We need a benchtop thermal transfer printer for pathology labs that marks the frosted end of glass microscope slides, standing on its own stacker base. Technicians hand-write labels now and mix up patients. They load 100 slides, send jobs from a PC and collect up to 100 printed slides in order, all from the front. Slides are 76.2 x 25.4 mm and 0.95 to 1.1 mm thick. Print a 22 x 17 mm field at 300 dpi, with a slide out every 10 seconds or better. Slides do break, so people must be able to clear the glass without tools. Nobody may touch a live print head.

Bench space is 210 mm wide and 450 mm deep. There's a shelf 650 mm above the bench and 150 mm free behind the printer, and changing the ribbon has to work in that space. One person carries it, so 15 kg at most. Power is our standard 12 V, 60 W adapter with a 5.5 x 2.1 plug, and data is USB type B. The ribbon is the stock 30 mm resin film on notched cores, 44 long, 30 outside and 23 bore; a new roll is 50 across. Give them somewhere on the base to keep spare rolls and packs of slides.

We expect to sell 400 a year. Parts and our labour should stay under €1,500 each. We're a sheet-metal and turning shop with two people on assembly, and any tooling has to pay for itself within two years of sales.

# The design

**Where the slide goes**

A hundred slides of 5 g weigh 4.9 N, and at 1.1 mm each they stand 110 mm high. I need that height twice, once for blank slides and once for printed ones, and both stacks must be reached from the front.

A straight path is simplest: blanks in at the front, printed slides out at the back. It fits the bench, but the technician would have to reach behind the machine for every batch. So I fold the path. Slides leave the bottom of a cartridge at the front, travel rearward at a height of 85 mm above the printer's feet, pass under the head, drop onto two return belts, and come forward underneath. A ramp sloping 17 degrees tips them into a chute in the base's nose. The base is 198 mm high, which lets the chute hang below the ramp. Its upright walls hold 112.7 mm of stack, enough for 100 of the thickest slides.

The frame is two folded side plates, 87 mm apart. The slide path lies 11 mm left of the case's middle, which leaves a wider bay on the right for steppers, spool motors and the main board.

**Getting one slide out of a hundred**

A pusher would need a stroke of at least 56 mm in front of the cartridge, exactly where the cartridge pulls out. I use a soft silicone tyre under the stack instead. The stack's middle lies between the tyre and a PTFE strip 54 mm in front of it, so the tyre carries 33/54 = 61 % of the load. With a friction of 1.5 it pulls 1.5 x 0.61 x 4.9 = 4.5 N. Drag at 0.4 between slides is about 2.1 N with the strip's share. The gate stands 1.31 to 1.55 mm above the tyre's level: one slide of 1.1 passes, two of 0.95 don't.

The tyre is 22 mm across with a flat 1.2 mm deep. It parks flat side up, so the cartridge comes out without dragging its bottom slide. The remaining tread carries a slide 58.7 mm, and the next nip is 55.8 mm away.

From there two driven rollers and the platen take over. The outer two are 73.5 mm apart, less than a slide's length, so a driven nip always holds the glass. Each sprung pinch roller presses with about 8 N.

**The head and the lid**

The head is a bought 300 dpi edge type on a sliding carrier. Two springs press it down with 2 x 8.8 = 17.6 N. Forks on the carrier straddle the platen's 6 mm shaft. The springs stand 3.5 mm ahead of the head's line and, with the drag of printing, hold the forks' front jaws against the shaft, so the head finds the platen, and not the lid, as its reference.

Lifting it means 26 N, with its own weight, over 3 mm. A solenoid would draw current for as long as it holds, and the supply has little to spare. An eccentric cam holds at the end of its throw. Through the lever (38 mm to the head, 62 mm to the cam) it sees 16 N, and at 3.6 mm throw that is 57 N mm plus friction.

The shelf decides the lid's hinge. Hinged at its top rear edge, the lid would swing to about 690 mm above the bench. I put the hinge on the cam shaft, 19 mm from the rear and 117 mm up. The lid's front corner then peaks at 117 + 272 + 198 = 587 mm and ends 125 mm behind the case. The lever also stays against its cam while the lid turns. Two torsion springs balance the lid. Opening it trips a switch that cuts the head's supply. A finger could press a bare plunger while the lid is open, so an acetal guard on the switch's neck keeps it 4 mm deep in a slot 3 mm wide, and only a tongue welded under the lid reaches it.

**Drives**

Three equal NEMA 17 steppers, 0.14 N m each, drive feed, transport and head lift. Their figures below are holding torque; perhaps half is left at speed.

- Transport: 3 to 1 gives 420 N mm. Printing needs about 17.6 x 0.3 x 8 = 42 N mm plus roller drag. At 120 mm/s the motor turns at 430 rpm. Toothed belts link the platen to both rollers.
- Feed: 4.5 to 1 gives 630 N mm; the tyre slips at 4.5 x 11 = 50 N mm.
- Lift: 3 to 1, 420 N mm against the 57 above.
- Return belts: a small DC motor through three 3 to 1 stages, 5 x 27 = 135 N mm. The slide's weight is nothing; bush and belt drag need a test.
- Ribbon: a 200 N mm gear motor for each spool, through felt slip clutches. The take-up's spring presses with 10 N on a felt of 18.5 mm mean radius, about 57 N mm at a friction of 0.3. The supply's gives about 6 N mm plus bearing drag. At the worst, with the take-up full, it pulls the film with 2.1 N against 1.4 N after the wrap on rods and head, so the take-up wins.

The shafts of the driven rollers, belts and cam are ground stainless, 6 mm, in plastic bushes; the platen gets ball bearings because the head loads it.

**How it's made at 400 a year**

Tooling has 800 printers to pay for it. That rules out a moulded case and press tools. Frame, covers and base are laser-cut and folded steel: 1.5 mm where they carry, 1 mm for skins. Sheet is over 10 kg of the total, and one gauge up throughout would add some 3 kg and break the 15 kg limit. Tabs on the deck and shelf enter slots in both plates, so the frame lines itself up without a jig.

I spend on injection moulds only where hands and eyes go: bezel, button, two keys, cartridge and its door. The bezel is ABS, 2.5 mm thick with 1 degree of draft. The cartridge is polycarbonate, moulded on its side with half a degree. The three kinds of tyre are pressed in simple moulds. Gears and the pinch, belt and tension rollers are turned or hobbed from acetal, and pinions and the hubs of gears and tyres from brass. Motors, pulleys, bearings, sensors, head and ribbon are bought.

**Broken glass and wiring**

Only two belts, with 12 mm between them, carry the returning slides. Fragments fall through a window in the floor, 187 mm long, into a tray. A bridge across the window would catch some of them, and the floor is stiff without one: the strips beside it, 54 and 76 mm wide, are screwed to the side plates' feet. It's a shallow tray, which pulls out to the left against a magnet. Its pull stands 10 mm beyond the case so that fingers can grip it.

Five of the six motors have their leads outside the side plates, away from glass. The belt motor's lead crosses the frame above the ramp and leaves through a grommet. The head's cable loops past the hinge, and opening the lid slackens it. The head takes 2.5 A, three steppers 1.2 A and the spools 0.4 A; with logic and lamps that is about 4.4 A, or 53 W.

**Assembly and service**

The left plate lies flat and its bushes hold the shafts upright while belts, deck and cartridge bay go on; the right plate closes the frame. That goes onto the floor, then come boards, the lid with its head, bezel, gears and steppers, and last the covers. The base is built separately. Two posts on it enter keyholes in the printer's floor, and a knurled nut clamps it by hand. To change a feed or transport tyre, its shaft is drawn out to the left with the frame still shut.

**Check against the brief**

- Bench space: met for standing, 190 x 409 mm including the tray's pull and the chute's lip, and for the spares, whose pocket opens to the front. Missed for the glass tray, which opens sideways: it needs free room beside the printer, or the printer has to be drawn forward. With 41 mm of bench left in front, it could be pulled off the edge, so the tray must open to the front too: under the bezel, narrowed to pass between foot and post, once the chute is lifted out. Its rails, its magnet and its way over the chute's slot have to be worked out.
- Shelf and rear space: met, 587 mm at the lid's highest point and 125 mm behind.
- Ribbon: met for fit. The hubs hold the 44 mm core, and with the left one pushed back 15 mm they leave 49.8 mm free, so it lifts straight out.
- Plugs: met, with a 5.5 x 2.1 socket and a USB type B socket at the rear.
- Mass: met with the pocket empty, about 12.5 kg estimated.
- 100 in, 100 out, from the front: met for room, with 113 mm in the cartridge and 112.7 mm in the chute for a stack of 110. Their order is kept as long as each slide lands flat on the one before. Whether the first slides do so in an empty chute is to be tested.
- One slide at a time: to be tested. Damp slides that cling at a friction of 0.9 need about 4.6 N, which is the tyre's limit. It gives 4.5 N on dry glass and less on damp, so it needs a compound with a friction above 4.6 / (0.61 x 4.9) = 1.54 on damp glass, and rather 1.7, as the 0.9 is a guess. Whether a silicone reaches that is to be measured.
- 22 x 17 mm at 300 dpi: met for resolution by the head's rating, and for the film by its 30 mm. The length of the head's heated line isn't in the model, and must be specified as 22 mm or more; print quality to be tested.
- 10 seconds a slide: to be tested; I estimate 5.
- Broken glass: met only for what falls into the tray. Fragments too wide for the gap can ride the belts on into the chute; clearing them from there without tools is to be tested. The need is missed for those that land on the 54 mm of floor behind the window. A sloped sheet must shed them into it; its slope between the return belts and the sensor board's cable, and the fingers' room at the knurled nut, have to be worked out. Fragments can also stay on the slide deck or in the nips; whether fingers can clear them there, with the lid open and the ribbon out, is to be tested. The ramp's sensor is to stop the printer at a short slide, which then lies in sight on top of the stack; whether it can tell short from whole on clear, sliding glass is to be tested.
- Live head: met, by the lid's switch, whose plunger is out of a finger's reach while the lid is open.
- 60 W: not yet shown. I estimate 53 W while printing, and 55 W if the return belts run at the same time. But a spool or belt motor may draw 1.25 A as it starts, not 0.2. One spool motor makes that 4.4 + 1.05 = 5.45 A, and the belt motor 4.4 + 1.25 = 5.65 A, both over the adapter's 5 A. The controller must start these motors one at a time and before the head prints, and the peak has to be measured.
- Spares: met, with a pocket in the base beside the nose, 68 mm wide, 132 high and 160 deep. Pockets in the base's sides would need free room beside the printer; this one is reached from the front. It takes four packs of 50 slides, each about 78 x 57 x 28 mm, in two layers, and three new rolls on top: 2 x 28 + 50 = 106 mm high.
- €1,500 and tooling payback: not costed. Folded sheet, three equal steppers and few moulds serve them, but parts, labour and moulds must be priced before release.

Four changes that I ask for here are not in the model that follows: the tyre's compound, the specified length of the head's heated line, the tray that opens to the front and the sloped sheet behind the floor's window. The last two hold up its release.

Nothing senses a full chute. It holds one load of 100 slides, so the user must empty it at each refill. The controller must count the slides at the ramp's sensor, keep the count across a power cut, and stop the feed at 100 until the user confirms with a key that the chute is empty. Its software isn't part of the model.

design.py (build123d, millimetres) builds the pieces and their assembly, and ends with product, the parts list, where each made piece names the folder of its shop programs. Its other words: bodies: what moves as one, the first standing still; joins: how the copies of a body hold; joints: a tree, each at 0 in the pose drawn; after: joints that move first; stops: copies that meet at the end of a range; couples: gears, screws, belts and cables; followers: pushed along until they touch; springs: their two ends; cables: drawn only; order: each copy with the way it comes from, and how far; show: about six seconds of the product at work; bends: pressed aside as the other moves; limbs: a latch, tab or flap that bends as part of its piece; carries: the load of its use; yearly: how many are made in a year; spec: the ratings, loads, sizes and flows of such a product; drives: what moves each axis; tools: tool points with their payload. Part 1 of 5:

FILE: design.py
"""Thermal transfer printer for microscope slides, on its stacker base."""
import functools
import math
from collections import namedtuple

from build123d import *

# Places are (x, d, h): x to the right of the case's middle, d forward of the rear face, h above the printer's feet (on the base: above the bench).

LEFT, RIGHT, FORE, AFT, UP, DOWN = (-1, 0, 0), (1, 0, 0), (0, -1, 0), (0, 1, 0), (0, 0, 1), (0, 0, -1)


def polar(centre, radius, angle):
    return centre[0] + radius * math.cos(math.radians(angle)), centre[1] + radius * math.sin(math.radians(angle))


def bearing_to(a, b):
    return math.degrees(math.atan2(b[1] - a[1], b[0] - a[0]))


# Sheet: the inside radius of a bend is one thickness
T = 1.5  # frame and base
SKIN = 1.0  # covers, pockets and trays
BEND = 2 * T  # from a flange's outer face to the start of its bend
FLANGE = 14
NUT_IN = 9  # from a flange's outer face to its nuts
BUSH_HOLE, BUSH_FLANGE = 8, 1
TAB_W, TAB_PLAY = 6, 0.15  # tabs on the cross members stand in slots of both side plates, and line them up
CLINCH_HOLE = {3: 4.2, 4: 5.4}
CLEAR_HOLE = {2.5: 2.9, 2.9: 3.4, 3: 3.4, 4: 4.5}

# Base
DECK = 198
BASE_FOOT = 10
BASE_HALF, BASE_FRONT, NOSE_FRONT, NOSE_RIGHT = 90, 311, 402, 6
DECK_RADIUS = 4
OVERHANG = 0.5
SLOT_LEFT, SLOT_REAR = -30.5, 319
POCKET_X, POCKET_H, POCKET_DEPTH, POCKET_RIM, POCKET_SIDE_RIM = (13, 81), (34, 166), 160, 16, 4  # it opens to the front, beside the nose
RIVET_X, RIVET_OUT = (24, 47, 70), 10
BASE_SCREW_IN, BASE_SCREW_ROWS, BASE_FLANGE = 7, (33, 173), 15
NOSE_SCREW_X, FRONT_SCREW_X, DECK_SCREWS = -63, 64, (20, 284)
BASE_FEET = [(-70, 22), (70, 22), (70, 290), (-70, 380), (-14, 380)]
# Two posts with knurled nuts stand on the deck, and keyholes in the printer's floor go over them: it is set down a little forward, and pushed back to the slots' ends.
# The front nut is tight on its post, and is only a head; the rear one is turned by the fingers, behind the rear panel, and clamps the floor
TIE_POSTS, TIE_POST_L, TIE_SLOTS, TIE_ENTRY, TIE_SLIDE = [(16, 28), (20, 275)], (12, 10), (3.4, 6.4), 14, 11
CHUTE_X, CHUTE_D, CHUTE_T = (-27, 4), (320, 399.5), 0.8
CHUTE_TOP, CHUTE_LIP = 199.5, 6.5
CHUTE_LIPS = {"side": (CHUTE_LIP, 45), "rear": (CHUTE_LIP, 30), "front": (4.5, 60)}  # rise and flare
CHUTE_FLOOR = 86  # its upright walls hold 100 of the thickest slides, 112, and no more, so that the first ones land flat
# The upright edges of its window are flared outward, so that a falling slide's corner can't hook on them
CHUTE_WINDOW_D, CHUTE_WINDOW_H, WINDOW_LIP, WINDOW_FLARE = (328, 358), (109, 171.5), 6, 30

# Case
HALF, TOP, FLOOR = 89.9, 218.4, 12
SEAM, GAP = 272, 0.3
SEAM_NOTCH_W, SEAM_NOTCH_H = 1.2, 12  # a relief at the front foot of each side cover
LID_EDGE, LEDGE, TONGUE_EDGE = 190, 189, 88
PAN_HALF, PAN_FRONT, PAN_RIM = 88.4, 291, 10
FEET = [(x, d) for x in (-62, 62) for d in (20, 251)]
COVER_SCREWS, COVER_PIN = (70, 150, 262), 262
PLATE_L, PLATE_R = -52, 35  # the side plates' inner faces
OUT_L, OUT_R = PLATE_L - T, PLATE_R + T
PLATE_REAR, PLATE_FRONT, PLATE_TOP = 2.5, 291, LEDGE - SKIN
PLATE_FEET, PLATE_FOOT_SCREWS = [(30, 238), (262, 286)], (45, 160, 274)
BEZEL_BOSSES = {-1: [(-70, 95), (-70, 139)], 1: [(58, 52), (58, 139)]}
PANEL_TOP, PANEL_SCREWS = 86.5, (-32, 12)
# The tray for broken glass lies under the head, both nips and the cartridge's gate; the floor is open over it
CATCH_X, CATCH_D, CATCH_H, RAIL_SCREWS = (-62, 30), (50, 238), (2.4, 9), (-42, 22)
CATCH_WINDOW = (-34, 12, 54)
CATCH_PULL, CATCH_PULL_H, CATCH_PULL_OUT = (206, 232), 10.5, 10  # its pull stands far enough beyond the case's side to be pinched
MAGNET_D, MAGNET_L, MAGNET_H, MAGNET_TAB = 6, 3, 6, 8  # in line with the pull, it keeps the tray in with 6 N

# Bezel
CREST, CROWN_RADIUS, CORNER_RADIUS, WALL, DRAFT = 311, 290, 5, 2.5, 1
DISH_FLOOR, DISH_MIDDLE, DISH_ACROSS, DISH_ALONG = 295, 110, 140, 335
COLLAR_REAR, KEY_COLLAR_REAR, COLLAR = 289.5, 293.5, 2
ARCH_HALF, ARCH_TOP, ARCH_RADIUS = 17.5, 54, 6
CONTROL_LOW, CONTROL_HIGH = 165, 197
BUTTON_TOP_X, BUTTON_LOW_X, BUTTON_NOTCH, BUTTON_REAR, BUTTON_SEAT, BUTTON_WALL = -59.5, -71, 285, 289.7, 288, 1.8
BUTTON_BOSSES = [(-79, 173), (-79, 189)]
KEY_TOP_X, KEY_LOW_X, KEY_RIGHT, KEY_PLAY = 38.5, 49, 83.5, 0.35
KEY_FREE, TACT_TRAVEL = 0.3, 0.5  # a key's stem stands clear of its switch
KEY_TRAVEL = KEY_FREE + TACT_TRAVEL
KEY_STOP_GAP = 1.4  # a key that rocks on its right rim still gives the switch its travel
KEY_ROWS = {"power": 189, "slide": 173}
KEY_LAMPS, KEY_STEM_X, KEY_STOP_X = {"power": 50.5, "slide": 55}, 68, 60.5
RIM_BLEND, CAP_BLEND = 0.8, 0.5  # round the windows of button and keys, and round their faces
BOSS_D, PILOT_D = 6, 2.3  # for 2.9 thread-forming screws
BEZEL_COVE, COLLAR_COVE, ARCH_COVE, CREASE_BLEND = 1, 0.7, 1.25, 5  # inside: where the walls meet, at the roots of the collars and of the arch, and round the dish
SHUT_OFF = 3.5  # the lean of an edge along which a mould's halves slide shut on each other
FLOOR_GAP_HALF, FLOOR_GAP_H = 87.1, (9.8, 18)  # at the bezel's rim

# Slide path; the slide is 76.2 x 25.4 x 1.02 (3 x 1 inch, ISO 8037-1)
SLIDE_L, SLIDE_W, SLIDE_T = 76.2, 25.4, 1.02
PATH_X, PATH_H = -11, 85
# Rollers, deck, guides and return belts
ROLLER_D, TYRE_W, PLATEN_W, TYRE_EDGE = 16, 18, 33, 0.4
ROLLER_H = PATH_H - ROLLER_D / 2
PINCH_GAP = 0.6  # the axles rest in their slots: a slide lifts them by 0.4, and the tyre draws it in from a friction of 0.5
PINCH_H, PINCH_RISE = PATH_H + PINCH_GAP + ROLLER_D / 2, SLIDE_T - PINCH_GAP
FRONT_ROLLER, PLATEN, REAR_ROLLER = [(d, ROLLER_H) for d in (165, 119, 91.5)]
# Feed and transport tyres are bonded to hubs with a set screw: to change one, its shaft is drawn out to the left, and the frame stays shut
ROLLER_SPIGOT, ROLLER_COLLAR_D, ROLLER_COLLAR_L, TYRE_PLAY = 10, 14, 6, 0.04
# The feed tyre is soft silicone, 40 Shore A, with a friction of 1.5 or more on glass. It carries 61 % of the stack, and a PTFE strip the rest:
# under 100 slides it pulls with 4.5 N, against 2.1 N of drag at a friction of 0.4 between slides, and 1.2 N once the slide's tail has left the strip.
# One turn feeds 63, and the front nip is 56 away. It parks with its flat up, 0.8 under the stack, so that the cartridge comes and goes without touching it
FEED_D, FEED_W, FEED_FLAT = 22, 14, 1.2
FEED = (238, PATH_H - FEED_D / 2)
GLIDE_AT, GLIDE_W, GLIDE_L, GLIDE_T = 292, 3, 26, 0.5
PINCHES = [(FRONT_ROLLER[0], PINCH_H), (REAR_ROLLER[0], PINCH_H)]
PINCH_W, PINCH_JOURNAL, PINCH_SLOT, PINCH_LIFT, PINCH_END_PLAY = 16, 5, 5.3, 2.5, 0.6  # the axle's square shoulders stand clear of the narrowest frame
# Each pinch spring stands in a notch of the axle and in a window of the plate. Squeezed by 2.5 it goes in from the side, and springs up over a nub
PINCH_FLAT, PINCH_NOTCH, PINCH_SPRING_L, PINCH_WINDOW, PINCH_NUB = 1.2, 4.2, 10.4, 3.9, (1.6, 2.5)
PINCH_SEAT = PINCH_H + PINCH_FLAT
DECK_TOP, DECK_D, DECK_EARS, DECK_EAR_SCREWS, DECK_TAB = PATH_H - 0.6, (133, 213), [(146, 160), (180, 200)], (153, 190), 208
GUIDE_GAP, GUIDE_T, GUIDE_LEAD = 26.2, 4, 3
GUIDE_SCREWS = {"Right guide": [(18, 152), (18, 200)], "Left guide": [(-32, 181), (-32, 205)], "Rear guide": [(15, 84), (15, 100)]}
SLIDE_EYE, BIN_EYE, EYE_POST = 144, 23, 6  # the bin's eye looks up through the ramp, so far down its slope
BELT_REAR, BELT_FRONT = (15.5, 58), (226.5, 40)
BELT_ROLLER_D, BELT_ROLLER_W, BELT_D, BELT_SPREAD = 20, 25, 3, 15
BELT_SLOPE, BELT_SPAN = bearing_to(BELT_REAR, BELT_FRONT), math.dist(BELT_REAR, BELT_FRONT)
# Two rails keep a slide on the belts; nothing lies between them, so that broken glass falls through. Sizes along and square to the belts
BELT_RAIL, BELT_RAIL_HALF, BELT_RAIL_H = (14, 198), 14.5, (-16, 17)
BELT_RAIL_EAR, BELT_RAIL_SCREWS, BELT_RAIL_TAB = (20, 150), (35, 120), 170
BIN_REAR, BIN_FRONT, BIN_HIGH, BIN_SLOPE, BIN_HALF, BIN_WALL, BIN_SCREW_H = 240, 310, 38, 17, 14.5, 6, 23.5

# Cartridge and its bay
CARTRIDGE_HALF, CARTRIDGE_D, CARTRIDGE_H, CARTRIDGE_BROW = 16.5, (218, 315), (81, 206), 311
CARTRIDGE_WALL, CARTRIDGE_DRAFT, CARTRIDGE_COVE, CARTRIDGE_LEAD, STACK_ROOM, ROLLER_BAY = 2.2, 0.5, 0.6, 1.5, 77.4, 247
GATE = 1.55  # at the far end of the draft it passes the thickest slide and holds back the second of two thinnest, on the feed tyre and on the sill
SILL_X, SILL_L, SILL_H = -19.5, 10, (82.6, PATH_H - 0.35)  # beside the feed tyre: the stack lies on it while the tyre is parked, and out of the printer
DOOR_X = PATH_X + CARTRIDGE_HALF - 2.5  # its inner face
DOOR_PIN, KNUCKLE_R, KNUCKLE_L, DOOR_EAR = (DOOR_X + 0.25, 200.5), 2.25, 8, 197
DOOR_PIN_D, DOOR_PIN_SEAT, KNUCKLE_BORE = 2, 2.1, 2.2
# The door's snap hooks under the rib of the glide strip, so that the floor lies clear of a slide's sinking tail: it shuts with 4.3 N and lets go at 6.7 N
SNAP_D, SNAP_W, SNAP_T, SNAP_L, SNAP_BARB, SNAP_PLAY, SNAP_NOTCH = 293.5, 7, 1, 9, 0.8, 0.1, 3.5
DETENT_D, DETENT_DEPTH, CHIP_H = 262, 0.8, 120
EDGE_RELIEF = 2  # at the door: how far the chamfers behind the gate and under the floor's end draw those two edges back
# The bay's walls, shelf, bulkhead and lamps
BAY_HALF, BAY_TOP, BAY_FRONT, BAY_SCREWS, BAY_FOOT_SCREW = 17, 212, 288, (110, 160), 251
CLICK_SCREWS, CLICK_T, CLICK_FREE = (226, 236), 0.4, 5  # bent 5 degrees further than it sits, it presses with 4 N
SHELF_D, SHELF_EAR, SHELF_SCREWS, SHELF_TABS, SHELF_LEAD = (219, 281), (245, 263), (254,), (224, 273), (7.5, 30)
BULKHEAD_H, BULKHEAD_EAR, BULKHEAD_SCREWS = (90, 198), (115, 186), (124, 176)
LAMP_ROWS = [138 + 8.5 * k for k in range(7)]
COVER_SWITCH, PLUNGER_STROKE, PLUNGER_TIP = (21, 228), 4, 9  # the tip's height over the switch's seat, with the cover shut

# Ribbon, hubs and sensor strip
SUPPLY, TAKE_UP = (175, 146), (73, 131)
RIBBON_W, RIBBON_T = 30, 0.1
ROLL_D = {SUPPLY: 50, TAKE_UP: 33}
CORE_X, CORE_D, CORE_BORE, HUB_GRIP, HUB_TRAVEL = (-32, 12), 30, 23, 3, 15  # the hubs open to 56, and a core's diagonal is 53.3
HUB_D, HUB_BACK, HUB_SEAT, HOLDER_L, HOLDER_SCREWS = CORE_D + 4, -35, -59, 16, 13
HUB_FOOT = HUB_SEAT + HUB_TRAVEL
SPRING_SHIM, THRUST_WASHER = (8, 14, 0.5), (6.4, 12, 1.6)  # bore, outside, thickness: a hub's spring turns with it, on a steel shim that runs on a PTFE washer
HOLDER_POCKET, HOLDER_POCKET_D = OUT_L - HUB_SEAT + SPRING_SHIM[2] + THRUST_WASHER[2], SPRING_SHIM[1] + 0.3
# Each drive hub slips on a felt ring, which the hub's spring presses through the core. The supply's, with 3 N and its bearings, holds back 10 N mm: 0.4 to 0.7 N in the film,
# and 0.9 to 1.4 N after 218 degrees of wrap on rods and head. The take-up's, with 10 N and less its bearings, gives 59 N mm: 3.6 N at the start, and 2.1 N on a full roll
DRIVE_SPIGOT, DRIVE_FLANGE, FELT_T = 3, 6, 1
FELTS, DRIVE_HUB_D = {SUPPLY: (10.5, 16), TAKE_UP: (32, 42)}, {SUPPLY: HUB_D, TAKE_UP: 42}  # the felts' bore and outside
CLUTCH_JOURNAL, CLUTCH_FLANGE, CLUTCH_BOSS, CLUTCH_TAIL, CLUTCH_GROOVE, CLUTCH_CLIP_T = 10, 2.5, 8.5, 3.2, 8, 1
GUIDE_RODS, COVER_ROD = [(158, 116), (100, 109)], (140, 96)  # the ribbon is laid over the first two, and the cover's rod comes down on it
STRIP_TOP, STRIP_D, STRIP_EAR, STRIP_SCREWS, RIBBON_CONTACT_X = 118, (164, 196), (170, 196), (176, 190), 7.5
RIBBON_EYE_X, RIBBON_EYE_TAB, EYE_TAB_W = PATH_X - 21, 151, 10  # its eye looks rearward at the film on the cover's rod, and the rod reflects

# Cover frame, head, lift and latch
HINGE, COVER_OPEN = (19, 117), 100
CHEEK_L, CHEEK_R = PLATE_L + 2.7, PLATE_R - 2.7  # outer faces
STOP_HEEL = (-2, -26)  # where the stop pin meets the open cover, from the hinge
STOP_PIN = polar(HINGE, math.hypot(*STOP_HEEL), bearing_to((0, 0), STOP_HEEL) + COVER_OPEN)
HINGE_BUSH_X, ARBOR_D, ARBOR_L = {-1: CHEEK_L - BUSH_FLANGE, 1: CHEEK_R + BUSH_FLANGE}, 14, 12.2
ARBOR_FLANGE_D, ARBOR_FLANGE_T = 22, 1.5  # flange and cheek shut the coil in, with 0.9 of play; its legs lie 2.9 deep on their pins
# The cover's springs are slack at 59 degrees and work both ways, each leg between two pins: they balance its 1.25 N m, shut and open
TORSION_WIRE, TORSION_R, TORSION_PITCH, TORSION_TURNS, TORSION_PRELOAD = 2, 8.5, 2.1, 4, 59
TORSION_LEG, LID_PIN_AT, LID_LEG_ANGLE = 28, 24, 75
PIN_PITCH, PIN_STAGGER = TORSION_WIRE + CLINCH_HOLE[3] + 0.2, 7.5  # across and along a leg: the two pins stand 9.9 apart, which leaves room for the clinching tools
PIN_LEG_ANGLE = bearing_to(HINGE, STOP_PIN) + math.degrees(math.asin((TORSION_R + (TORSION_WIRE + CLINCH_HOLE[3]) / 2) / math.dist(HINGE, STOP_PIN)))
KEEPER_PIN = polar(polar(STOP_PIN, PIN_PITCH, PIN_LEG_ANGLE + 90), -PIN_STAGGER, PIN_LEG_ANGLE)
LID_PINS = [polar(polar(HINGE, TORSION_R + (TORSION_WIRE + CLINCH_HOLE[3]) / 2 - back, LID_LEG_ANGLE + 90), LID_PIN_AT - short, LID_LEG_ANGLE) for back, short in ((0, 0), (PIN_PITCH, PIN_STAGGER))]
CAM_D, CAM_THROW, CAM_W = 20, 3.6, 10
PIVOT, LEVER_HALF, LEVER_TOP, LEVER_LEG = (81, 162), 25, 172, 39.5  # it leaves room for a take-up roll of 58; a full one is 52 to 55
LEVER_FOOT_HALF, LEVER_WAIST = 14, (122, 140)  # its leg narrows, and passes the head's cable by 9
CROSSBAR, GUIDE_BAR = (PLATEN[0], 154), (112, 186)
HEAD_LIFT, HEAD_SPARE = 3, 1.4  # the lever's finger drops 4.4, so the springs alone press the head on the slide
HEAD_TIP = PATH_H + SLIDE_T + HEAD_LIFT
HEAD_W, HEAD_D, HEAD_TALL, HEAD_NOSE = 40, (114, 121.5), 30, 1.5
HEAD_SCREWS = [(PATH_X + x, h) for x in (-14, 14) for h in (104, 114)]
CARRIER_FRONT, CARRIER_REAR, CARRIER_LOW, CARRIER_TOP, CARRIER_PLAY = 131, 106, 96, 190, 0.3
FORK_RELIEF = (1.5, 3)  # wide and high: the carrier's rear jaws are cut back, so that the cover opens and shuts with the head down
HEAD_SPRINGS = [(PATH_X + x, 122.5) for x in (-15, 15)]
FLAG_OUT, FLAG_R, FLAG_EDGE, FLAG_EYE, CAM_EYE_ANGLE = 7, 13.5, 20, 28, -40  # cam shaft and feed shaft each have a flag and a slotted sensor
FEED_EYE_ANGLE = 90 + FLAG_EDGE  # the flag's edge reaches it when the tyre's flat is up
LATCH_PIN, LATCH_TRAVEL, LATCH_BITE, LATCH_GUIDES, LATCH_SPRING = (204, 160), 4.5, 1.2, (214, 274), (238, 260)
LATCH_X, LATCH_POST_L, LATCH_WASHER = OUT_L - 1, 5, 0.8  # the slider's inner face; it runs between two washers

# Shafts: for bushes of 6 bore, and DIN 6799 clips for a 4 groove
SHAFT_D, SHAFT_FLAT, CLIP_GROOVE, CLIP_SLOT, CLIP_T, END_PLAY = 5.96, 2.5, 4, 0.8, 0.7, 0.1
BEARING_HOLE, BEARING_FLANGE, ROD_HOLE, CARRIER_HOLE = 16.99, 1.2, 6.1, 6  # the platen comes out sideways through its bearing's hole
FRAME_PLAY = 0.4  # at each end of what spans the frame, for the scatter of its folded width
CLIP_L, CLIP_R = OUT_L - BUSH_FLANGE - FRAME_PLAY, OUT_R + BUSH_FLANGE + FRAME_PLAY  # inner faces of the clips

# Gears, module 0.5, belts and motors; planes are measured out from a side plate
MODULE, BACKLASH, PINION, WHEEL, FEED_WHEEL = 0.5, 0.06, 20, 60, 90
MESH_PLAY = 0.1  # on each centre distance
MESH, FEED_MESH = [MODULE * (PINION + wheel) / 2 + MESH_PLAY for wheel in (WHEEL, FEED_WHEEL)]
GEAR_W, GEAR_HUB_D, GEAR_HUB_L, PINION_W = 5, 18, 6, 6.5
INNER_PLANE, GEAR_PLANE, OUTER_PLANE = 2, 7.5, 13.5
SPIGOT_D, GEAR_BORE, SPIGOT_L, STUD_D, PRESS, PIN_D, PIN_SEAT, GLUE_PLAY = 8, 10, 5, 4.96, 0.06, 2, 1.97, 0.03
LOCATOR_D, LOCATOR_HOLE, LOCATOR_L, WASHER_T = 8, 5, T - 0.2, 0.5  # studs and motor posts stand in reamed holes
TRANSPORT_ANGLE, FEED_ANGLE, LIFT_ANGLE, CLUSTER_ANGLE, BELT_MOTOR_ANGLE = 48, 106, -60, 45, 37
TRANSPORT_MOTOR, FEED_MOTOR = polar(PLATEN, MESH, TRANSPORT_ANGLE), polar(FEED, FEED_MESH, FEED_ANGLE)
LIFT_MOTOR = polar(HINGE, MESH, LIFT_ANGLE)
FIRST_IDLER = polar(BELT_FRONT, MESH, 0)
SECOND_IDLER = polar(FIRST_IDLER, MESH, CLUSTER_ANGLE)
BELT_MOTOR = polar(SECOND_IDLER, MESH, BELT_MOTOR_ANGLE)
MOTOR_POSTS, LIFT_POSTS, MOTOR_POST_L = [(180, 84), (205, 122)], [(29, 136)], 25
MOTOR_LOCATORS, LIFT_LOCATORS = [(106, 98), (258, 104)], [(12, 73), (46, 73)]
STEPPER_SIDE, STEPPER_L, STEPPER_HOLES, STEPPER_PILOT, STEPPER_SHAFT, STEPPER_FLAT = 42.3, 20, 31, 22, 5, 2  # NEMA 17
CAN_D, CAN_L, CAN_HOLES, CAN_BOSS, CAN_SHAFT = 24.4, 30.8, 17, 6.4, 2  # 370 frame
GEARBOX_D, GEARBOX_OFF, GEARBOX_RING, GEARBOX_BOSS, GEARBOX_L = 37, 7, 31, 12, 43.5  # 37 gearbox on a 500 can; its screws may enter by 3 at most
SPOOL_MOTOR_ANGLE = {SUPPLY: 90, TAKE_UP: 135}  # from the shaft to the gearbox's middle
GT2_TEETH, GT2_PITCH, GT2_W, GT2_PULLEY_L, GT2_HUB_L = 30, 2, 6, 16, 7
GT2_R, GT2_LAND, GT2_BACK = GT2_TEETH * GT2_PITCH / (2 * math.pi), 0.254, 0.375
# The pulleys' teeth lie inboard. Pulleys locate their shafts through a shim or a spacer, so that no clip groove lies under a belt's pull
PULLEY_SHIM = (6, 12, 1)
PULLEY_STOP = BUSH_FLANGE + FRAME_PLAY
GT2_PLANES = (PULLEY_STOP + PULLEY_SHIM[2], PULLEY_STOP + PULLEY_SHIM[2] + GT2_PULLEY_L)
# A roller on a slotted plate dents each belt's lower run. It is pushed up with 3 N and screwed fast, which leaves 5 N in the belt; the slots take up 0.5 on the centres, either way
TENSION_D, TENSION_L, TENSION_FOOT, BELT_DENT = 13, 24, 1.5, 18
TENSION_W, TENSION_SCREWS, TENSION_TRAVEL, TENSION_HEAD_SLOT = 10, (12, 22), 5, 6.2

# Boards: outline, screws, and keyed JST XH sockets as (place, ways)
PCB, BOARD_H, SOCKET_H = 1.6, 22, 9.8
BACKLIGHT_SOCKETS, BACKLIGHT_SOCKET_H = ("main backlight", "lamp"), 8  # both ends of the backlight's lead are JST PH, so that it can't be changed with a motor's
MAIN_BOARD = (40, 86, 2, 286)
MAIN_SCREWS = [(81, 28), (52.5, 29), (52.5, 96.5), (79, 114.5), (81, 160), (52.5, 197.5), (80, 219), (52.5, 244), (63, 280)]  # no socket is more than 25 from a post
JACK_X, USB_X, JACK_LUGS, USB_LUGS = 74, 55, 12, 10.5
MAIN_SOCKETS = {"link": ((45, 50), 10), "head": ((45, 86), 12), "lift": ((81, 208), 4), "take-up": ((81, 90), 2), "transport": ((81, 134), 4), "supply": ((81, 184), 2),
                "backlight": ((45, 192), 2), "feed": ((81, 230), 4), "cover": ((45, 258), 3), "belts": ((45, 274), 2), "keys": ((81, 268), 6)}
SENSOR_BOARD = (-86, -60, 30, 138)
SENSOR_SCREWS = [(-75, 35), (-80, 82), (-80, 128)]
SENSOR_SOCKETS = {"link": ((-65, 56), 10), "slide": ((-65, 82), 4), "ribbon": ((-65, 98), 4), "bin": ((-65, 114), 4), "cam": ((-81, 50), 4), "cartridge chip": ((-81, 102), 2), "ribbon chip": ((-81, 114), 2),
                  "feed": ((-65, 130), 4)}
KEY_BOARD, KEY_BOARD_FACE, KEY_SCREWS, KEY_SOCKET = (39, 85, 154, 208), 285.5, [(62, 158.5), (62, 203.5)], (78, 181)
LAMP_BOARD, LAMP_POST_L, LAMP_SCREWS, LAMP_SOCKET = (-20, 26, 131, 194), 6, [(3, 137), (3, 188)], (19, 141)
GROMMET_HOLE, GROMMET_BORE = 16, 12  # a plug passes end first
GROMMETS = {-1: {"link": (19, 31), "low": (195, 56), "high": (206, 99)}, 1: {"link": (19, 31), "head": (60, 106), "belts": (275, 52), "backlight": (195, 131), "cover": (246, 162)}}
SADDLES = [(-1, (204, 76)), (1, (268, 134)), (1, (86, 60))]  # they keep the leads off the gears
HEAD_CLIP, HEAD_CLIP_H, HEAD_CABLE_D = (13.6, 4.5), (160, 128), 3.5  # the lower clip holds the head's cable just over the lever's foot

# Springs: wire, outside diameter, active coils, free length, fitted length
SPRINGS = {"Head spring": (0.8, 8, 10, 37, TOP - SKIN - T - CARRIER_TOP), "Pinch spring": (0.4, 3.6, 10, 15, PINCH_SPRING_L),
           "Hub spring": (0.8, 13, 5, 30.5, HUB_BACK - HUB_SEAT), "Take up spring": (0.9, 13, 5, 38, HUB_BACK - HUB_SEAT), "Latch spring": (0.6, 6, 14, 28, LATCH_SPRING[1] - LATCH_SPRING[0])}


def at(x, d, h):
    return Vector(x, -d, h)


def side(x):
    """Sketches in (d, h) at x; extrudes to the left."""
    return Plane((x, 0, 0), FORE, LEFT)


def front(d):
    """Sketches in (x, h) at d; extrudes forward."""
    return Plane((0, -d, 0), RIGHT, FORE)


def plan(h):
    """Sketches in (x, d) at h; extrudes down."""
    return Plane((0, 0, h), RIGHT, DOWN)


def seat(x, d, h, way):
    """A place whose z points the given way."""
    return Plane(at(x, d, h), FORE if abs(way[0]) > 0.5 else RIGHT, way).location


def axle(x, place, hand, turn=90):
    """A place on a cross axis: z points to the right (hand 1) or left (-1), x stands at the angle turn."""
    return Plane(at(x, *place), at(0, *polar((0, 0), 1, turn)), (hand, 0, 0)).location


def inner(hand):
    return PLATE_R if hand > 0 else PLATE_L


def outer(hand, out=0):
    return inner(hand) + hand * (T + out)


def on_belts(along, above):
    return polar(polar(BELT_REAR, along, BELT_SLOPE), above, BELT_SLOPE + 90)


def on_ramp(along, below):
    return polar(polar((BIN_REAR, BIN_HIGH), along, -BIN_SLOPE), below, -BIN_SLOPE - 90)


RAMP_DOWN = tuple(at(0, *polar((0, 0), 1, -BIN_SLOPE - 90)))
BELT_UP = tuple(at(0, *polar((0, 0), 1, BELT_SLOPE + 90)))
BELT_WAY = tuple(at(0, *polar((0, 0), 1, BELT_SLOPE)))
HANDS = {-1: "Left", 1: "Right"}
BULKHEAD_REAR = CARTRIDGE_D[0] - T
LAMP_FACE = CARTRIDGE_D[0] - LAMP_POST_L
MOTOR_FACE = PLATE_R + MOTOR_POST_L + T
EYE_T, EYE_SCREW = 2.5, 11  # an opto sensor's ear, and from its lens to its screw
FLAGS = {"cam": (HINGE, CAM_EYE_ANGLE), "feed": (FEED, FEED_EYE_ANGLE)}
FLAG_EYE_SCREWS = {name: polar(place, FLAG_EYE, angle) for name, (place, angle) in FLAGS.items()}
STUDS = [(SECOND_IDLER, INNER_PLANE), (FIRST_IDLER, GEAR_PLANE)]
STEPPER_PLACES = [(TRANSPORT_MOTOR, TRANSPORT_ANGLE), (FEED_MOTOR, FEED_ANGLE), (LIFT_MOTOR, LIFT_ANGLE)]
RAIL_D, PULL_MIDDLE = (CATCH_D[0] - 9.5, CATCH_D[1] + 9.5), sum(CATCH_PULL) / 2
TENSION_R = TENSION_D / 2 + GT2_BACK  # of the belt's cords


def dent(span):
    """A dented belt's straight run from pulley to roller, and how far the roller's middle lies under the pulleys'."""
    reach, angle = GT2_R + TENSION_R, math.radians(BELT_DENT)
    run = (span / 2 - reach * math.sin(angle)) / math.cos(angle)
    return run, reach * math.cos(angle) - run * math.sin(angle)


GT2_SPANS = [abs(d - PLATEN[0]) for d, _ in PINCHES]
TENSIONERS = [((d + PLATEN[0]) / 2, ROLLER_H - dent(span)[1]) for (d, _), span in zip(PINCHES, GT2_SPANS)]


def gearbox_screws(spool):
    return [polar(polar(spool, GEARBOX_OFF, SPOOL_MOTOR_ANGLE[spool]), GEARBOX_RING / 2, SPOOL_MOTOR_ANGLE[spool] + a) for a in (0, 120, 240)]


def stepper_screws(motor):
    return [(motor[0] + a * STEPPER_HOLES / 2, motor[1] + b * STEPPER_HOLES / 2) for a in (-1, 1) for b in (-1, 1)]


# Screws: their seats, the piece under the heads, the piece whose clinch nuts they enter (None: a thread of its own), and the stack between
Fixing = namedtuple("Fixing", "seats through into grip size length", defaults=(None, 2 * T, 3, 6))
FIXINGS = {
    "base feet": Fixing([seat(x, d, BASE_FOOT - 3.4, DOWN) for x, d in BASE_FEET], None, "Base floor", 3.4 + T, 4, 8),
    "base rear side": Fixing([seat(-BASE_HALF, BASE_SCREW_IN + OVERHANG, h, LEFT) for h in BASE_SCREW_ROWS], "Base cover", "Base floor", size=4, length=8),
    "base rear top": Fixing([seat(NOSE_SCREW_X, BASE_SCREW_IN + OVERHANG, DECK, UP)], "Base cover", "Base floor", size=4, length=8),
    "base nose side": Fixing([seat(-BASE_HALF, NOSE_FRONT - OVERHANG - BASE_SCREW_IN, h, LEFT) for h in BASE_SCREW_ROWS], "Base cover", "Base wall", size=4, length=8),
    "base top": Fixing([seat(x, d, DECK, UP) for x, d in [(NOSE_SCREW_X, NOSE_FRONT - OVERHANG - BASE_SCREW_IN), (FRONT_SCREW_X, BASE_FRONT - 1 - BASE_SCREW_IN), *[(BASE_HALF - OVERHANG - BASE_SCREW_IN, d) for d in DECK_SCREWS]]], "Base cover", "Base wall", size=4, length=8),
    "base ties": Fixing([seat(x, d, DECK - T, DOWN) for x, d in TIE_POSTS], "Base cover", grip=T),
    "feet": Fixing([seat(x, d, FLOOR - 3.4, DOWN) for x, d in FEET], None, "Floor pan", 3.4 + T, 4, 8),
    "rails": Fixing([seat(x, d, FLOOR - SKIN, DOWN) for d in RAIL_D for x in RAIL_SCREWS], "Tray rail", "Floor pan", SKIN + T),
    "bin": Fixing([seat(PATH_X + x, BIN_REAR - T, BIN_SCREW_H, AFT) for x in (-7, 7)], "Floor pan", "Bin", SKIN + T),
    "panel": Fixing([seat(x, 0, FLOOR + NUT_IN, AFT) for x in PANEL_SCREWS], "Rear panel", "Floor pan", SKIN + T),
    **{name: Fixing([seat(x, d, DECK_TOP + GUIDE_T, UP) for x, d in places], name, "Slide deck", GUIDE_T + T, length=8) for name, places in GUIDE_SCREWS.items()},
    "click": Fixing([seat(PATH_X, d, BAY_TOP - T - CLICK_T, DOWN) for d in CLICK_SCREWS], "Click spring", "Left bay wall", CLICK_T + T, length=4),
    "holders": Fixing([seat(outer(-1, 3), s[0] + a * HOLDER_SCREWS, s[1], LEFT) for s in (SUPPLY, TAKE_UP) for a in (-1, 1)], None, "Left plate", 3 + T),
    **{f"{name} eye": Fixing([seat(outer(-1, EYE_T), *place, LEFT)], None, "Left plate", EYE_T + T) for name, place in FLAG_EYE_SCREWS.items()},
    "tension plates": Fixing([seat(outer(-1, T), d, h - below, LEFT) for d, h in TENSIONERS for below in TENSION_SCREWS], None, "Left plate"),
    **{f"tension stud {k + 1}": Fixing([seat(OUT_L, *place, RIGHT)], None) for k, place in enumerate(TENSIONERS)},
    "ribbon contact": Fixing([seat(RIBBON_CONTACT_X, SUPPLY[0] + 14, STRIP_TOP + EYE_T, UP)], None, "Sensor strip", EYE_T + T),
    "cartridge contact": Fixing([seat(PATH_X - 24, BULKHEAD_REAR - EYE_T, CHIP_H + 6, AFT)], None, "Bulkhead", EYE_T + T),
    "slide eye": Fixing([seat(PATH_X + EYE_SCREW, SLIDE_EYE, DECK_TOP - EYE_POST - EYE_T, DOWN)], None),
    "bin eye": Fixing([seat(PATH_X, *on_ramp(BIN_EYE + EYE_SCREW, EYE_POST + EYE_T), RAMP_DOWN)], None),
    "ribbon eye": Fixing([seat(RIBBON_EYE_X, RIBBON_EYE_TAB + EYE_T, COVER_ROD[1], FORE)], None, "Slide deck", EYE_T + T),
    "main board": Fixing([seat(x, d, BOARD_H + PCB, UP) for x, d in MAIN_SCREWS], None),
    "sensor board": Fixing([seat(x, d, BOARD_H + PCB, UP) for x, d in SENSOR_SCREWS], None),
    "lamp board": Fixing([seat(x, LAMP_FACE - PCB, h, AFT) for x, h in LAMP_SCREWS], None),
    "motor plate": Fixing([seat(MOTOR_FACE, *p, RIGHT) for p in MOTOR_POSTS], "Motor plate"),
    "lift plate": Fixing([seat(MOTOR_FACE, *p, RIGHT) for p in LIFT_POSTS], "Lift motor plate"),
    "motor locators": Fixing([seat(MOTOR_FACE + WASHER_T, *p, RIGHT) for p in MOTOR_LOCATORS], None, length=5),
    "lift locators": Fixing([seat(MOTOR_FACE + WASHER_T, *p, RIGHT) for p in LIFT_LOCATORS], None, length=5),
    "locator feet": Fixing([seat(PLATE_R - WASHER_T, *p, LEFT) for p in MOTOR_LOCATORS + LIFT_LOCATORS], None, length=5),
    "steppers": Fixing([seat(MOTOR_FACE - T, *p, LEFT) for m in (TRANSPORT_MOTOR, FEED_MOTOR) for p in stepper_screws(m)], "Motor plate", length=5),
    "spool motors": Fixing([seat(PLATE_R, *p, LEFT) for s in (SUPPLY, TAKE_UP) for p in gearbox_screws(s)], "Right plate", length=4),
    "lift motor": Fixing([seat(MOTOR_FACE - T, *p, LEFT) for p in stepper_screws(LIFT_MOTOR)], "Lift motor plate", length=5),
    "belt motor": Fixing([seat(OUT_L, *polar(BELT_MOTOR, CAN_HOLES / 2, BELT_MOTOR_ANGLE + a), LEFT) for a in (90, 270)], "Left plate", length=4),
    "studs": Fixing([seat(PLATE_L + WASHER_T, *p, RIGHT) for p, _ in STUDS], None, length=5),
    "latch": Fixing([seat(PLATE_L - LATCH_POST_L, d, LATCH_PIN[1], LEFT) for d in LATCH_GUIDES], None, length=4),
    "head": Fixing([seat(x, CARRIER_FRONT, h, FORE) for x, h in HEAD_SCREWS], "Head carrier", length=14),
    "button": Fixing([seat(x, BUTTON_SEAT - T, h, AFT) for x, h in BUTTON_BOSSES], "Latch slider", size=2.9, length=9.5),
    "key board": Fixing([seat(x, KEY_BOARD_FACE - PCB, h, AFT) for x, h in KEY_SCREWS], None, size=2.9, length=9.5),
}
for hand, word in HANDS.items():
    way, plate, wall_x = (hand, 0, 0), f"{word} plate", PATH_X + hand * (BAY_HALF + NUT_IN)
    FIXINGS |= {
        f"{word} foot": Fixing([seat(inner(hand) + hand * NUT_IN, d, FLOOR, DOWN) for d in PLATE_FOOT_SCREWS], "Floor pan", plate),
        f"{word} cover": Fixing([seat(hand * (PAN_HALF - NUT_IN), d, FLOOR - SKIN, DOWN) for d in COVER_SCREWS], f"{word} cover", "Floor pan", SKIN + T),
        f"{word} belt rail": Fixing([seat(outer(hand), *on_belts(s, BELT_RAIL_H[0] - NUT_IN), way) for s in BELT_RAIL_SCREWS], plate, f"{word} belt rail"),
        f"{word} deck": Fixing([seat(outer(hand), d, DECK_TOP - NUT_IN, way) for d in DECK_EAR_SCREWS], plate, "Slide deck"),
        f"{word} shelf": Fixing([seat(outer(hand), d, CARTRIDGE_H[0] - NUT_IN, way) for d in SHELF_SCREWS], plate, "Shelf"),
        f"{word} bulkhead": Fixing([seat(outer(hand), BULKHEAD_REAR + NUT_IN, h, way) for h in BULKHEAD_SCREWS], plate, "Bulkhead"),
        f"{word} strip": Fixing([seat(outer(hand), d, STRIP_TOP - NUT_IN, way) for d in STRIP_SCREWS], plate, "Sensor strip"),
        f"{word} bay rear": Fixing([seat(wall_x, BULKHEAD_REAR, h, AFT) for h in BAY_SCREWS], "Bulkhead", f"{word} bay wall"),
        f"{word} bay foot": Fixing([seat(wall_x, BAY_FOOT_SCREW, CARTRIDGE_H[0] + T, UP)], f"{word} bay wall", "Shelf"),
        f"{word} keeper": Fixing([seat(outer(hand), *KEEPER_PIN, way)], None, plate, T, length=10),  # its shank shuts the cover spring's leg in against the stop pin
        f"{word} bezel": Fixing([seat(x, PLATE_FRONT - T, h, AFT) for x, h in BEZEL_BOSSES[hand]], plate, size=2.9, length=9.5),
    }

# Clinch standoffs: their places on the sheet's far face, the sheet, and their length; the hexagon head that locks each in the sheet isn't drawn
Posts = namedtuple("Posts", "seats sheet length")
POSTS = {
    "boards": Posts([seat(x, d, FLOOR, UP) for x, d in MAIN_SCREWS + SENSOR_SCREWS], "Floor pan", BOARD_H - FLOOR),
    "motor plate": Posts([seat(PLATE_R, *p, RIGHT) for p in MOTOR_POSTS], "Right plate", MOTOR_POST_L),
    "lift plate": Posts([seat(PLATE_R, *p, RIGHT) for p in LIFT_POSTS], "Right plate", MOTOR_POST_L),
    "latch guides": Posts([seat(PLATE_L, d, LATCH_PIN[1], LEFT) for d in LATCH_GUIDES], "Left plate", LATCH_POST_L),
    "latch pin": Posts([seat(LATCH_X - T, *LATCH_PIN, RIGHT)], "Latch slider", 10),
    "slide eye": Posts([seat(PATH_X + EYE_SCREW, SLIDE_EYE, DECK_TOP, DOWN)], "Slide deck", EYE_POST),
    "bin eye": Posts([seat(PATH_X, *on_ramp(BIN_EYE + EYE_SCREW, 0), RAMP_DOWN)], "Bin", EYE_POST),
    "lamp board": Posts([seat(x, CARTRIDGE_D[0], h, AFT) for x, h in LAMP_SCREWS], "Bulkhead", LAMP_POST_L),
    "upper spigots": Posts([seat(x, d, TOP - SKIN, DOWN) for x, d in HEAD_SPRINGS], "Cover frame", 10),
    "lower spigots": Posts([seat(x, d, CARRIER_TOP - T, UP) for x, d in HEAD_SPRINGS], "Head carrier", 10),
    **{f"{word} stop": Posts([seat(outer(hand), *STOP_PIN, (-hand, 0, 0))], f"{word} plate", 10) for hand, word in HANDS.items()},
    "left lid pins": Posts([seat(CHEEK_L, *p, RIGHT) for p in LID_PINS], "Latch cheek", 16),
    "right lid pins": Posts([seat(CHEEK_R, *p, LEFT) for p in LID_PINS], "Cover frame", 16),
    **{f"{word} cover pin": Posts([seat(inner(hand) + hand * NUT_IN, COVER_PIN, PLATE_TOP - T, UP)], f"{word} plate", 4) for hand, word in HANDS.items()},
}

# Shafts: ends in x, clips (x of the face that bears, and the side on which the clip lies), flats (from, to), diameter, the flats' height over the axis, and cross pins
Shaft = namedtuple("Shaft", "left right clips flats d flat pins", defaults=((), SHAFT_D, SHAFT_FLAT, ()))
TAIL = 2.5
PLATE_CLIPS = [(CLIP_L, -1), (CLIP_R, 1)]
CHEEK_CLIPS = [(CHEEK_L - END_PLAY, -1), (CHEEK_R + END_PLAY, 1)]
GEAR_END, PULLEY_ENDS = outer(1, GEAR_PLANE + GEAR_W + GEAR_HUB_L), [outer(-1, p + GT2_PULLEY_L) for p in GT2_PLANES]
GEAR_FLAT, BELT_GEAR_END = (GEAR_END - GEAR_HUB_L - 1, GEAR_END), outer(-1, OUTER_PLANE + GEAR_W + GEAR_HUB_L)
FLAG_X, MIDDLE_FLAT = outer(-1, FLAG_OUT), (PATH_X - 4, PATH_X + 4)
FLAG_CLIP = FLAG_X - T - END_PLAY
FLAG_FLAT = (FLAG_CLIP - TAIL, FLAG_X)
FEED_COLLAR, ROLLER_COLLAR = PATH_X + (FEED_W + ROLLER_COLLAR_L) / 2, PATH_X - (TYRE_W + ROLLER_COLLAR_L) / 2  # their middles
FEED_HUB_FLAT, ROLLER_HUB_FLAT = [(x - 4, x + 4) for x in (FEED_COLLAR, ROLLER_COLLAR)]
PULLEY_FLATS = [(x, x + GT2_HUB_L) for x in PULLEY_ENDS]
ARBOR_CLIPS = [(x - hand * (BUSH_FLANGE + T + ARBOR_L + ARBOR_FLANGE_T + 3 * END_PLAY), -hand) for hand, x in HINGE_BUSH_X.items()]
SHAFTS = {
    "Feed shaft": Shaft(FLAG_FLAT[0], GEAR_END, [*PLATE_CLIPS, (FLAG_CLIP, -1)], [FLAG_FLAT, FEED_HUB_FLAT, GEAR_FLAT]),
    "Front roller shaft": Shaft(PULLEY_ENDS[0], CLIP_R + TAIL, PLATE_CLIPS[1:], [PULLEY_FLATS[0], ROLLER_HUB_FLAT]),
    "Platen shaft": Shaft(PULLEY_ENDS[1], GEAR_END, [(outer(1, BEARING_FLANGE + FRAME_PLAY), 1)], [*PULLEY_FLATS[::-1], GEAR_FLAT], 6),
    "Rear roller shaft": Shaft(PULLEY_ENDS[1], CLIP_R + TAIL, PLATE_CLIPS[1:], [PULLEY_FLATS[1], ROLLER_HUB_FLAT]),
    "Belt drive shaft": Shaft(BELT_GEAR_END, CLIP_R + TAIL, PLATE_CLIPS, [(BELT_GEAR_END, BELT_GEAR_END + GEAR_HUB_L + 1), MIDDLE_FLAT]),
    "Belt idler shaft": Shaft(CLIP_L - TAIL, CLIP_R + TAIL, PLATE_CLIPS, [MIDDLE_FLAT]),
    "Cam shaft": Shaft(FLAG_FLAT[0], GEAR_END, [*PLATE_CLIPS, (FLAG_CLIP, -1), *ARBOR_CLIPS], [FLAG_FLAT, GEAR_FLAT], pins=[PATH_X]),
    "Guide rod": Shaft(OUT_L - FRAME_PLAY - TAIL, OUT_R + FRAME_PLAY + TAIL, [(outer(hand, FRAME_PLAY), hand) for hand in HANDS]),
    "Carrier bar": Shaft(CHEEK_L - 2.2, CHEEK_R + 2.2, CHEEK_CLIPS),
    "Lever pivot": Shaft(CHEEK_L - 2.2, CHEEK_R + 2.2, [*CHEEK_CLIPS, *[(PATH_X + hand * (LEVER_HALF + END_PLAY), hand) for hand in HANDS]]),
    "Hub spindle": Shaft(outer(-1, HOLDER_L + 1 + TAIL), CORE_X[0] - 0.5, [(outer(-1, HOLDER_L + 1), -1)], d=6),
    "Pinch axle": Shaft(OUT_L - 4, OUT_R + 4, [(PATH_X + hand * (PINCH_W / 2 + END_PLAY), hand) for hand in HANDS], [(outer(hand, -T / 2) - PINCH_NOTCH / 2, outer(hand, -T / 2) + PINCH_NOTCH / 2) for hand in HANDS], flat=PINCH_FLAT),
}
PINCH_JOURNAL_L, PINCH_RELIEF = 4 + T + PINCH_END_PLAY, 4.6  # a relief groove leaves the shoulder without a fillet
SPINDLE_KNURL, SPIGOT_KNURL = 10, 4  # what is pressed into acetal is knurled


def rounded(points):
    """The edges along points (u, v) or (u, v, corner radius); the first and last stay sharp."""
    corners, edges = [Vector(*p[:2]) for p in points], []
    last = corners[0]
    for before, here, after, point in zip(corners, corners[1:], corners[2:], points[1:]):
        back, on = (before - here).normalized(), (after - here).normalized()
        radius, half = point[2] if len(point) > 2 else 0, math.radians(back.get_angle(on)) / 2
        start, end = [here + way * radius / math.tan(half) for way in (back, on)]
        if (start - last).length > 1e-6:
            edges.append(Edge.make_line(last, start))
        if radius:
            edges.append(Edge.make_three_point_arc(start, here + (back + on).normalized() * radius * (1 / math.sin(half) - 1), end))
        last = end
    return edges + ([Edge.make_line(last, corners[-1])] if (corners[-1] - last).length > 1e-6 else [])


def laid(plane, edges):
    face = Face(Wire(edges))
    return plane.from_local_coords(face if face.normal_at().Z > 0 else -face)


def outline(plane, *points):
    """A sketch through points (u, v) or (u, v, corner radius)."""
    middle = [(a + b) / 2 for a, b in zip(points[0][:2], points[-1][:2])]
    return laid(plane, rounded([middle, *points, middle]))


def window(plane, u0, u1, v0, v1, r=0):
    return outline(plane, (u0, v0, r), (u1, v0, r), (u1, v1, r), (u0, v1, r))

def folded(plane, line, t=T, r=None):
    """The section of a sheet that is folded along line; the metal lies inside the first bend."""
    r, points = r or t, [Vector(*p) for p in line]
    ways = [(b - a).normalized() for a, b in zip(points, points[1:])]
    turns = [math.copysign(1, a.cross(b).Z) for a, b in zip(ways, ways[1:])]
    across = [Vector(-w.Y, w.X) * turns[0] * t for w in ways]
    far = [points[0] + across[0], *[p + (a + b) / (1 + a.dot(b) / t**2) for p, a, b in zip(points[1:], across, across[1:])], points[-1] + across[-1]]
    faces = [[(p.X, p.Y, r + t * (turn * turns[0] == sign)) for p, turn in zip(row, [0, *turns, 0])] for row, sign in ((points, 1), (far, -1))]
    return laid(plane, [*rounded(faces[0]), Edge.make_line(points[-1], far[-1]), *rounded(faces[1][::-1]), Edge.make_line(far[0], points[0])])


def bore(seats, d, reach=4.6):
    with Locations(*seats):
        Cylinder(d / 2, 2 * reach, mode=Mode.SUBTRACT)


def fixing_holes(name):
    """Clearance holes for the screws through a piece, and holes for its clinch nuts and standoffs."""
    for fixing in FIXINGS.values():
        if fixing.through == name:
            bore(fixing.seats, CLEAR_HOLE[fixing.size], max(fixing.grip - 1, 2))
        if fixing.into == name:
            bore([s * Pos(0, 0, -fixing.grip) for s in fixing.seats], CLINCH_HOLE[fixing.size], 2)
    for posts in POSTS.values():
        if posts.sheet == name:
            bore(posts.seats, CLINCH_HOLE[3], 2)


def rivet_seats():
    return [seat(x, WALL_D, h, FORE) for x in RIVET_X for h in (POCKET_H[0] - RIVET_OUT, POCKET_H[1] + RIVET_OUT)]


# The base: a welded tub, and a cover that is deck and left side in one
WALL_TOP, WALL_X, WALL_D, NOSE_D, TUB_LEFT = DECK - T, BASE_HALF - OVERHANG, BASE_FRONT - 1, NOSE_FRONT - OVERHANG, T - BASE_HALF


def make_base_cover():
    with BuildPart() as cover:
        extrude(folded(front(0), [(-BASE_HALF, BASE_FOOT), (-BASE_HALF, DECK), (BASE_HALF, DECK)], r=DECK_RADIUS), NOSE_FRONT)
        extrude(outline(plan(DECK), (SLOT_LEFT, BASE_FRONT + 6), (NOSE_RIGHT + 0.3, BASE_FRONT + 6), (NOSE_RIGHT + 0.3, BASE_FRONT), (BASE_HALF, BASE_FRONT), (BASE_HALF, NOSE_FRONT), (SLOT_LEFT, NOSE_FRONT)), T, mode=Mode.SUBTRACT)
        fixing_holes("Base cover")
    return cover.part


def make_base_wall():
    low, high = BASE_FOOT, WALL_TOP
    with BuildPart() as wall:
        extrude(folded(plan(high), [(TUB_LEFT + DECK_RADIUS, NOSE_D), (NOSE_RIGHT, NOSE_D), (NOSE_RIGHT, WALL_D), (WALL_X, WALL_D), (WALL_X, OVERHANG)]), high - low)
        extrude(folded(plan(high - DECK_RADIUS), [(TUB_LEFT, NOSE_D - BASE_FLANGE), (TUB_LEFT, NOSE_D), (TUB_LEFT + 10, NOSE_D)]), high - DECK_RADIUS - low)
        # the rim turns in under the deck, and stays upright round the chute
        extrude(outline(plan(high), (TUB_LEFT, 0), (BASE_HALF, 0), (BASE_HALF, WALL_D + BEND), (SLOT_LEFT, WALL_D + BEND), (SLOT_LEFT, NOSE_FRONT), (TUB_LEFT, NOSE_FRONT)), BEND + 0.5, mode=Mode.SUBTRACT)
        for left, right, d in ((TUB_LEFT + DECK_RADIUS, SLOT_LEFT - 2, NOSE_D), (NOSE_RIGHT + BEND, WALL_X - BEND, WALL_D)):
            extrude(folded(side(right), [(d, high - 8), (d, high), (d - BASE_FLANGE, high)]), right - left)
        extrude(folded(front(OVERHANG), [(WALL_X, high - 8), (WALL_X, high), (WALL_X - BASE_FLANGE, high)]), WALL_D - BASE_FLANGE - 1 - OVERHANG)
        extrude(window(front(WALL_D - T), *POCKET_X, *POCKET_H, 1), T, mode=Mode.SUBTRACT)
        bore(rivet_seats(), 3.3)
        fixing_holes("Base wall")
    return wall.part


def make_base_floor():
    left, right, rear = TUB_LEFT + BEND, WALL_X - T, OVERHANG
    with BuildPart() as floor:
        extrude(folded(side(right), [(30, BASE_FOOT), (rear, BASE_FOOT), (rear, WALL_TOP - BEND)]), right - left)
        extrude(outline(plan(BASE_FOOT + T), (left, 30), (right, 30), (right, WALL_D - T, T), (NOSE_RIGHT - T, WALL_D - T, BEND), (NOSE_RIGHT - T, NOSE_D - T, T), (left, NOSE_D - T)), T)
        extrude(folded(plan(WALL_TOP - 6), [(TUB_LEFT, rear + BASE_FLANGE), (TUB_LEFT, rear), (TUB_LEFT + 10, rear)]), WALL_TOP - BASE_FOOT - 14)
        extrude(folded(side(right - 20), [(rear, WALL_TOP - 8), (rear, WALL_TOP), (rear + BASE_FLANGE, WALL_TOP)]), right - left - 26)
        fixing_holes("Base floor")
    return floor.part


def make_spares_pocket():
    (left, right), (low, high), rim, back = POCKET_X, POCKET_H, WALL_D - T, WALL_D - POCKET_DEPTH
    edge, side_edge = SKIN + POCKET_RIM, SKIN + POCKET_SIDE_RIM
    with BuildPart() as tub:
        extrude(folded(side(right - SKIN), [(rim, low - edge), (rim, low), (back, low), (back, high), (rim, high), (rim, high + edge)], SKIN), right - left - 2 * SKIN)
        extrude(folded(plan(high - SKIN), [(left - side_edge, rim), (left, rim), (left, back), (right, back), (right, rim), (right + side_edge, rim)], SKIN), high - low - 2 * SKIN)
        bore(rivet_seats(), 3.3)
    return tub.part


def make_chute_holder():
    x, rear, low, high, right = SLOT_LEFT - T, SLOT_REAR - T, CHUTE_FLOOR - T, WALL_TOP - 1, NOSE_RIGHT - T
    with BuildPart() as holder:
        extrude(folded(front(rear + BEND), [(x, high), (x, low), (right, low)]), NOSE_D - T - rear - BEND)
        extrude(folded(plan(high), [(x, rear + 10), (x, rear), (right, rear)]), high - low - BEND)
        extrude(outline(plan(low + T), (right, NOSE_D - T - BEND), (right, NOSE_D - T), (right - BEND, NOSE_D - T)), T, mode=Mode.SUBTRACT)
        extrude(window(side(x + T), rear + 28, rear + 56, high - 60, high - 24, 3), T, mode=Mode.SUBTRACT)
    return holder.part


def chute_lip(name):
    """How far a lip reaches out, and the height of its edge."""
    rise, flare = CHUTE_LIPS[name]
    return rise * math.tan(math.radians(flare)), CHUTE_TOP + rise


def chute_half(hand):
    """A long wall and an end wall, each with its flared lip."""
    b, (reach, tip), (end_reach, end_tip) = 2 * CHUTE_T, chute_lip("side"), chute_lip("rear" if hand > 0 else "front")
    (x, far_x), (d, far_d) = CHUTE_X[::-hand], CHUTE_D[::hand]
    low, neck = CHUTE_FLOOR + b, CHUTE_TOP - 2
    long, end = sorted((d + hand * b, far_d - hand * CHUTE_T)), sorted((x - hand * b, far_x + hand * CHUTE_T))
    with BuildPart() as half:
        extrude(folded(plan(neck), [(x, far_d - hand * CHUTE_T), (x, d), (far_x + hand * CHUTE_T, d)], CHUTE_T), neck - low)
        extrude(folded(front(long[0]), [(x - hand * CHUTE_T, neck - 5), (x - hand * CHUTE_T, CHUTE_TOP), (x - hand * (CHUTE_T - reach), tip)], CHUTE_T), long[1] - long[0])
        extrude(folded(side(end[1]), [(d + hand * CHUTE_T, neck - 5), (d + hand * CHUTE_T, CHUTE_TOP), (d + hand * (CHUTE_T - end_reach), end_tip)], CHUTE_T), end[1] - end[0])
        if hand > 0:
            extrude(folded(front(long[0]), [(x, low + 5), (x, CHUTE_FLOOR), (far_x, CHUTE_FLOOR)], CHUTE_T), long[1] - long[0])
        else:
            face, (sill, head) = x + CHUTE_T, CHUTE_WINDOW_H
            extrude(window(side(face), CHUTE_WINDOW_D[0] - b, CHUTE_WINDOW_D[1] + b, sill, head), CHUTE_T, mode=Mode.SUBTRACT)
            for edge, way in zip(CHUTE_WINDOW_D, (1, -1)):
                extrude(folded(plan(head - 1), [(face, edge - way * 2 * b), (face, edge), polar((face, edge), WINDOW_LIP, way * (90 + WINDOW_FLARE))], CHUTE_T), head - sill - 2)
        fillet([e for e in half.edges() if e.center().Z > end_tip - CHUTE_T and abs(e.length - CHUTE_T) < 0.01], 4)
    return half.part


def make_chute_back():
    return chute_half(1)


def make_chute_front():
    return chute_half(-1)


# The printer's frame
def make_floor_pan():
    rear, tab, rest = SKIN + BEND, BIN_REAR - T, BIN_HIGH - (PAN_FRONT - BIN_REAR) * math.tan(math.radians(BIN_SLOPE)) - SKIN - 0.1
    stop = CATCH_X[1] + MAGNET_L
    with BuildPart() as pan:
        extrude(folded(front(rear), [(-PAN_HALF, FLOOR + PAN_RIM), (-PAN_HALF, FLOOR), (PAN_HALF, FLOOR), (PAN_HALF, FLOOR + PAN_RIM)]), SEAM - 4 - rear)
        extrude(window(plan(FLOOR + T), BEND - PAN_HALF, PAN_HALF - BEND, SEAM - 4, PAN_FRONT), T)
        extrude(folded(side(PLATE_R - 2), [(10, FLOOR), (SKIN, FLOOR), (SKIN, FLOOR + FLANGE)]), PLATE_R - PLATE_L - 4)
        extrude(window(plan(FLOOR + T), *CATCH_WINDOW, tab + BEND, 2), T, mode=Mode.SUBTRACT)
        extrude(folded(side(PATH_X + BIN_HALF), [(tab + 8, FLOOR), (tab, FLOOR), (tab, BIN_SCREW_H + 5)]), 2 * BIN_HALF)
        extrude(window(plan(FLOOR + T), PATH_X - 11.5, PATH_X + 11.5, PAN_FRONT - BEND, PAN_FRONT), T, mode=Mode.SUBTRACT)
        extrude(folded(side(PATH_X + 10), [(PAN_FRONT - 8, FLOOR), (PAN_FRONT, FLOOR), (PAN_FRONT, rest)]), 20)  # the bin's front rests on it
        extrude(window(plan(FLOOR + T), CATCH_WINDOW[1], stop + BEND, PULL_MIDDLE - MAGNET_TAB / 2 - T, PULL_MIDDLE + MAGNET_TAB / 2 + T), T, mode=Mode.SUBTRACT)
        extrude(folded(front(PULL_MIDDLE - MAGNET_TAB / 2), [(stop + 8, FLOOR + T), (stop, FLOOR + T), (stop, CATCH_H[0])]), MAGNET_TAB)
        with BuildSketch(plan(FLOOR + T)):  # the keyholes for the base's posts
            for (x, d), width in zip(TIE_POSTS, TIE_SLOTS):
                with Locations((x, d - TIE_SLIDE)):
                    Circle(TIE_ENTRY / 2)
                with Locations((x, d - TIE_SLIDE / 2)):
                    SlotCenterToCenter(TIE_SLIDE, width, rotation=90)
        extrude(amount=T, mode=Mode.SUBTRACT)
        fixing_holes("Floor pan")
    return pan.part
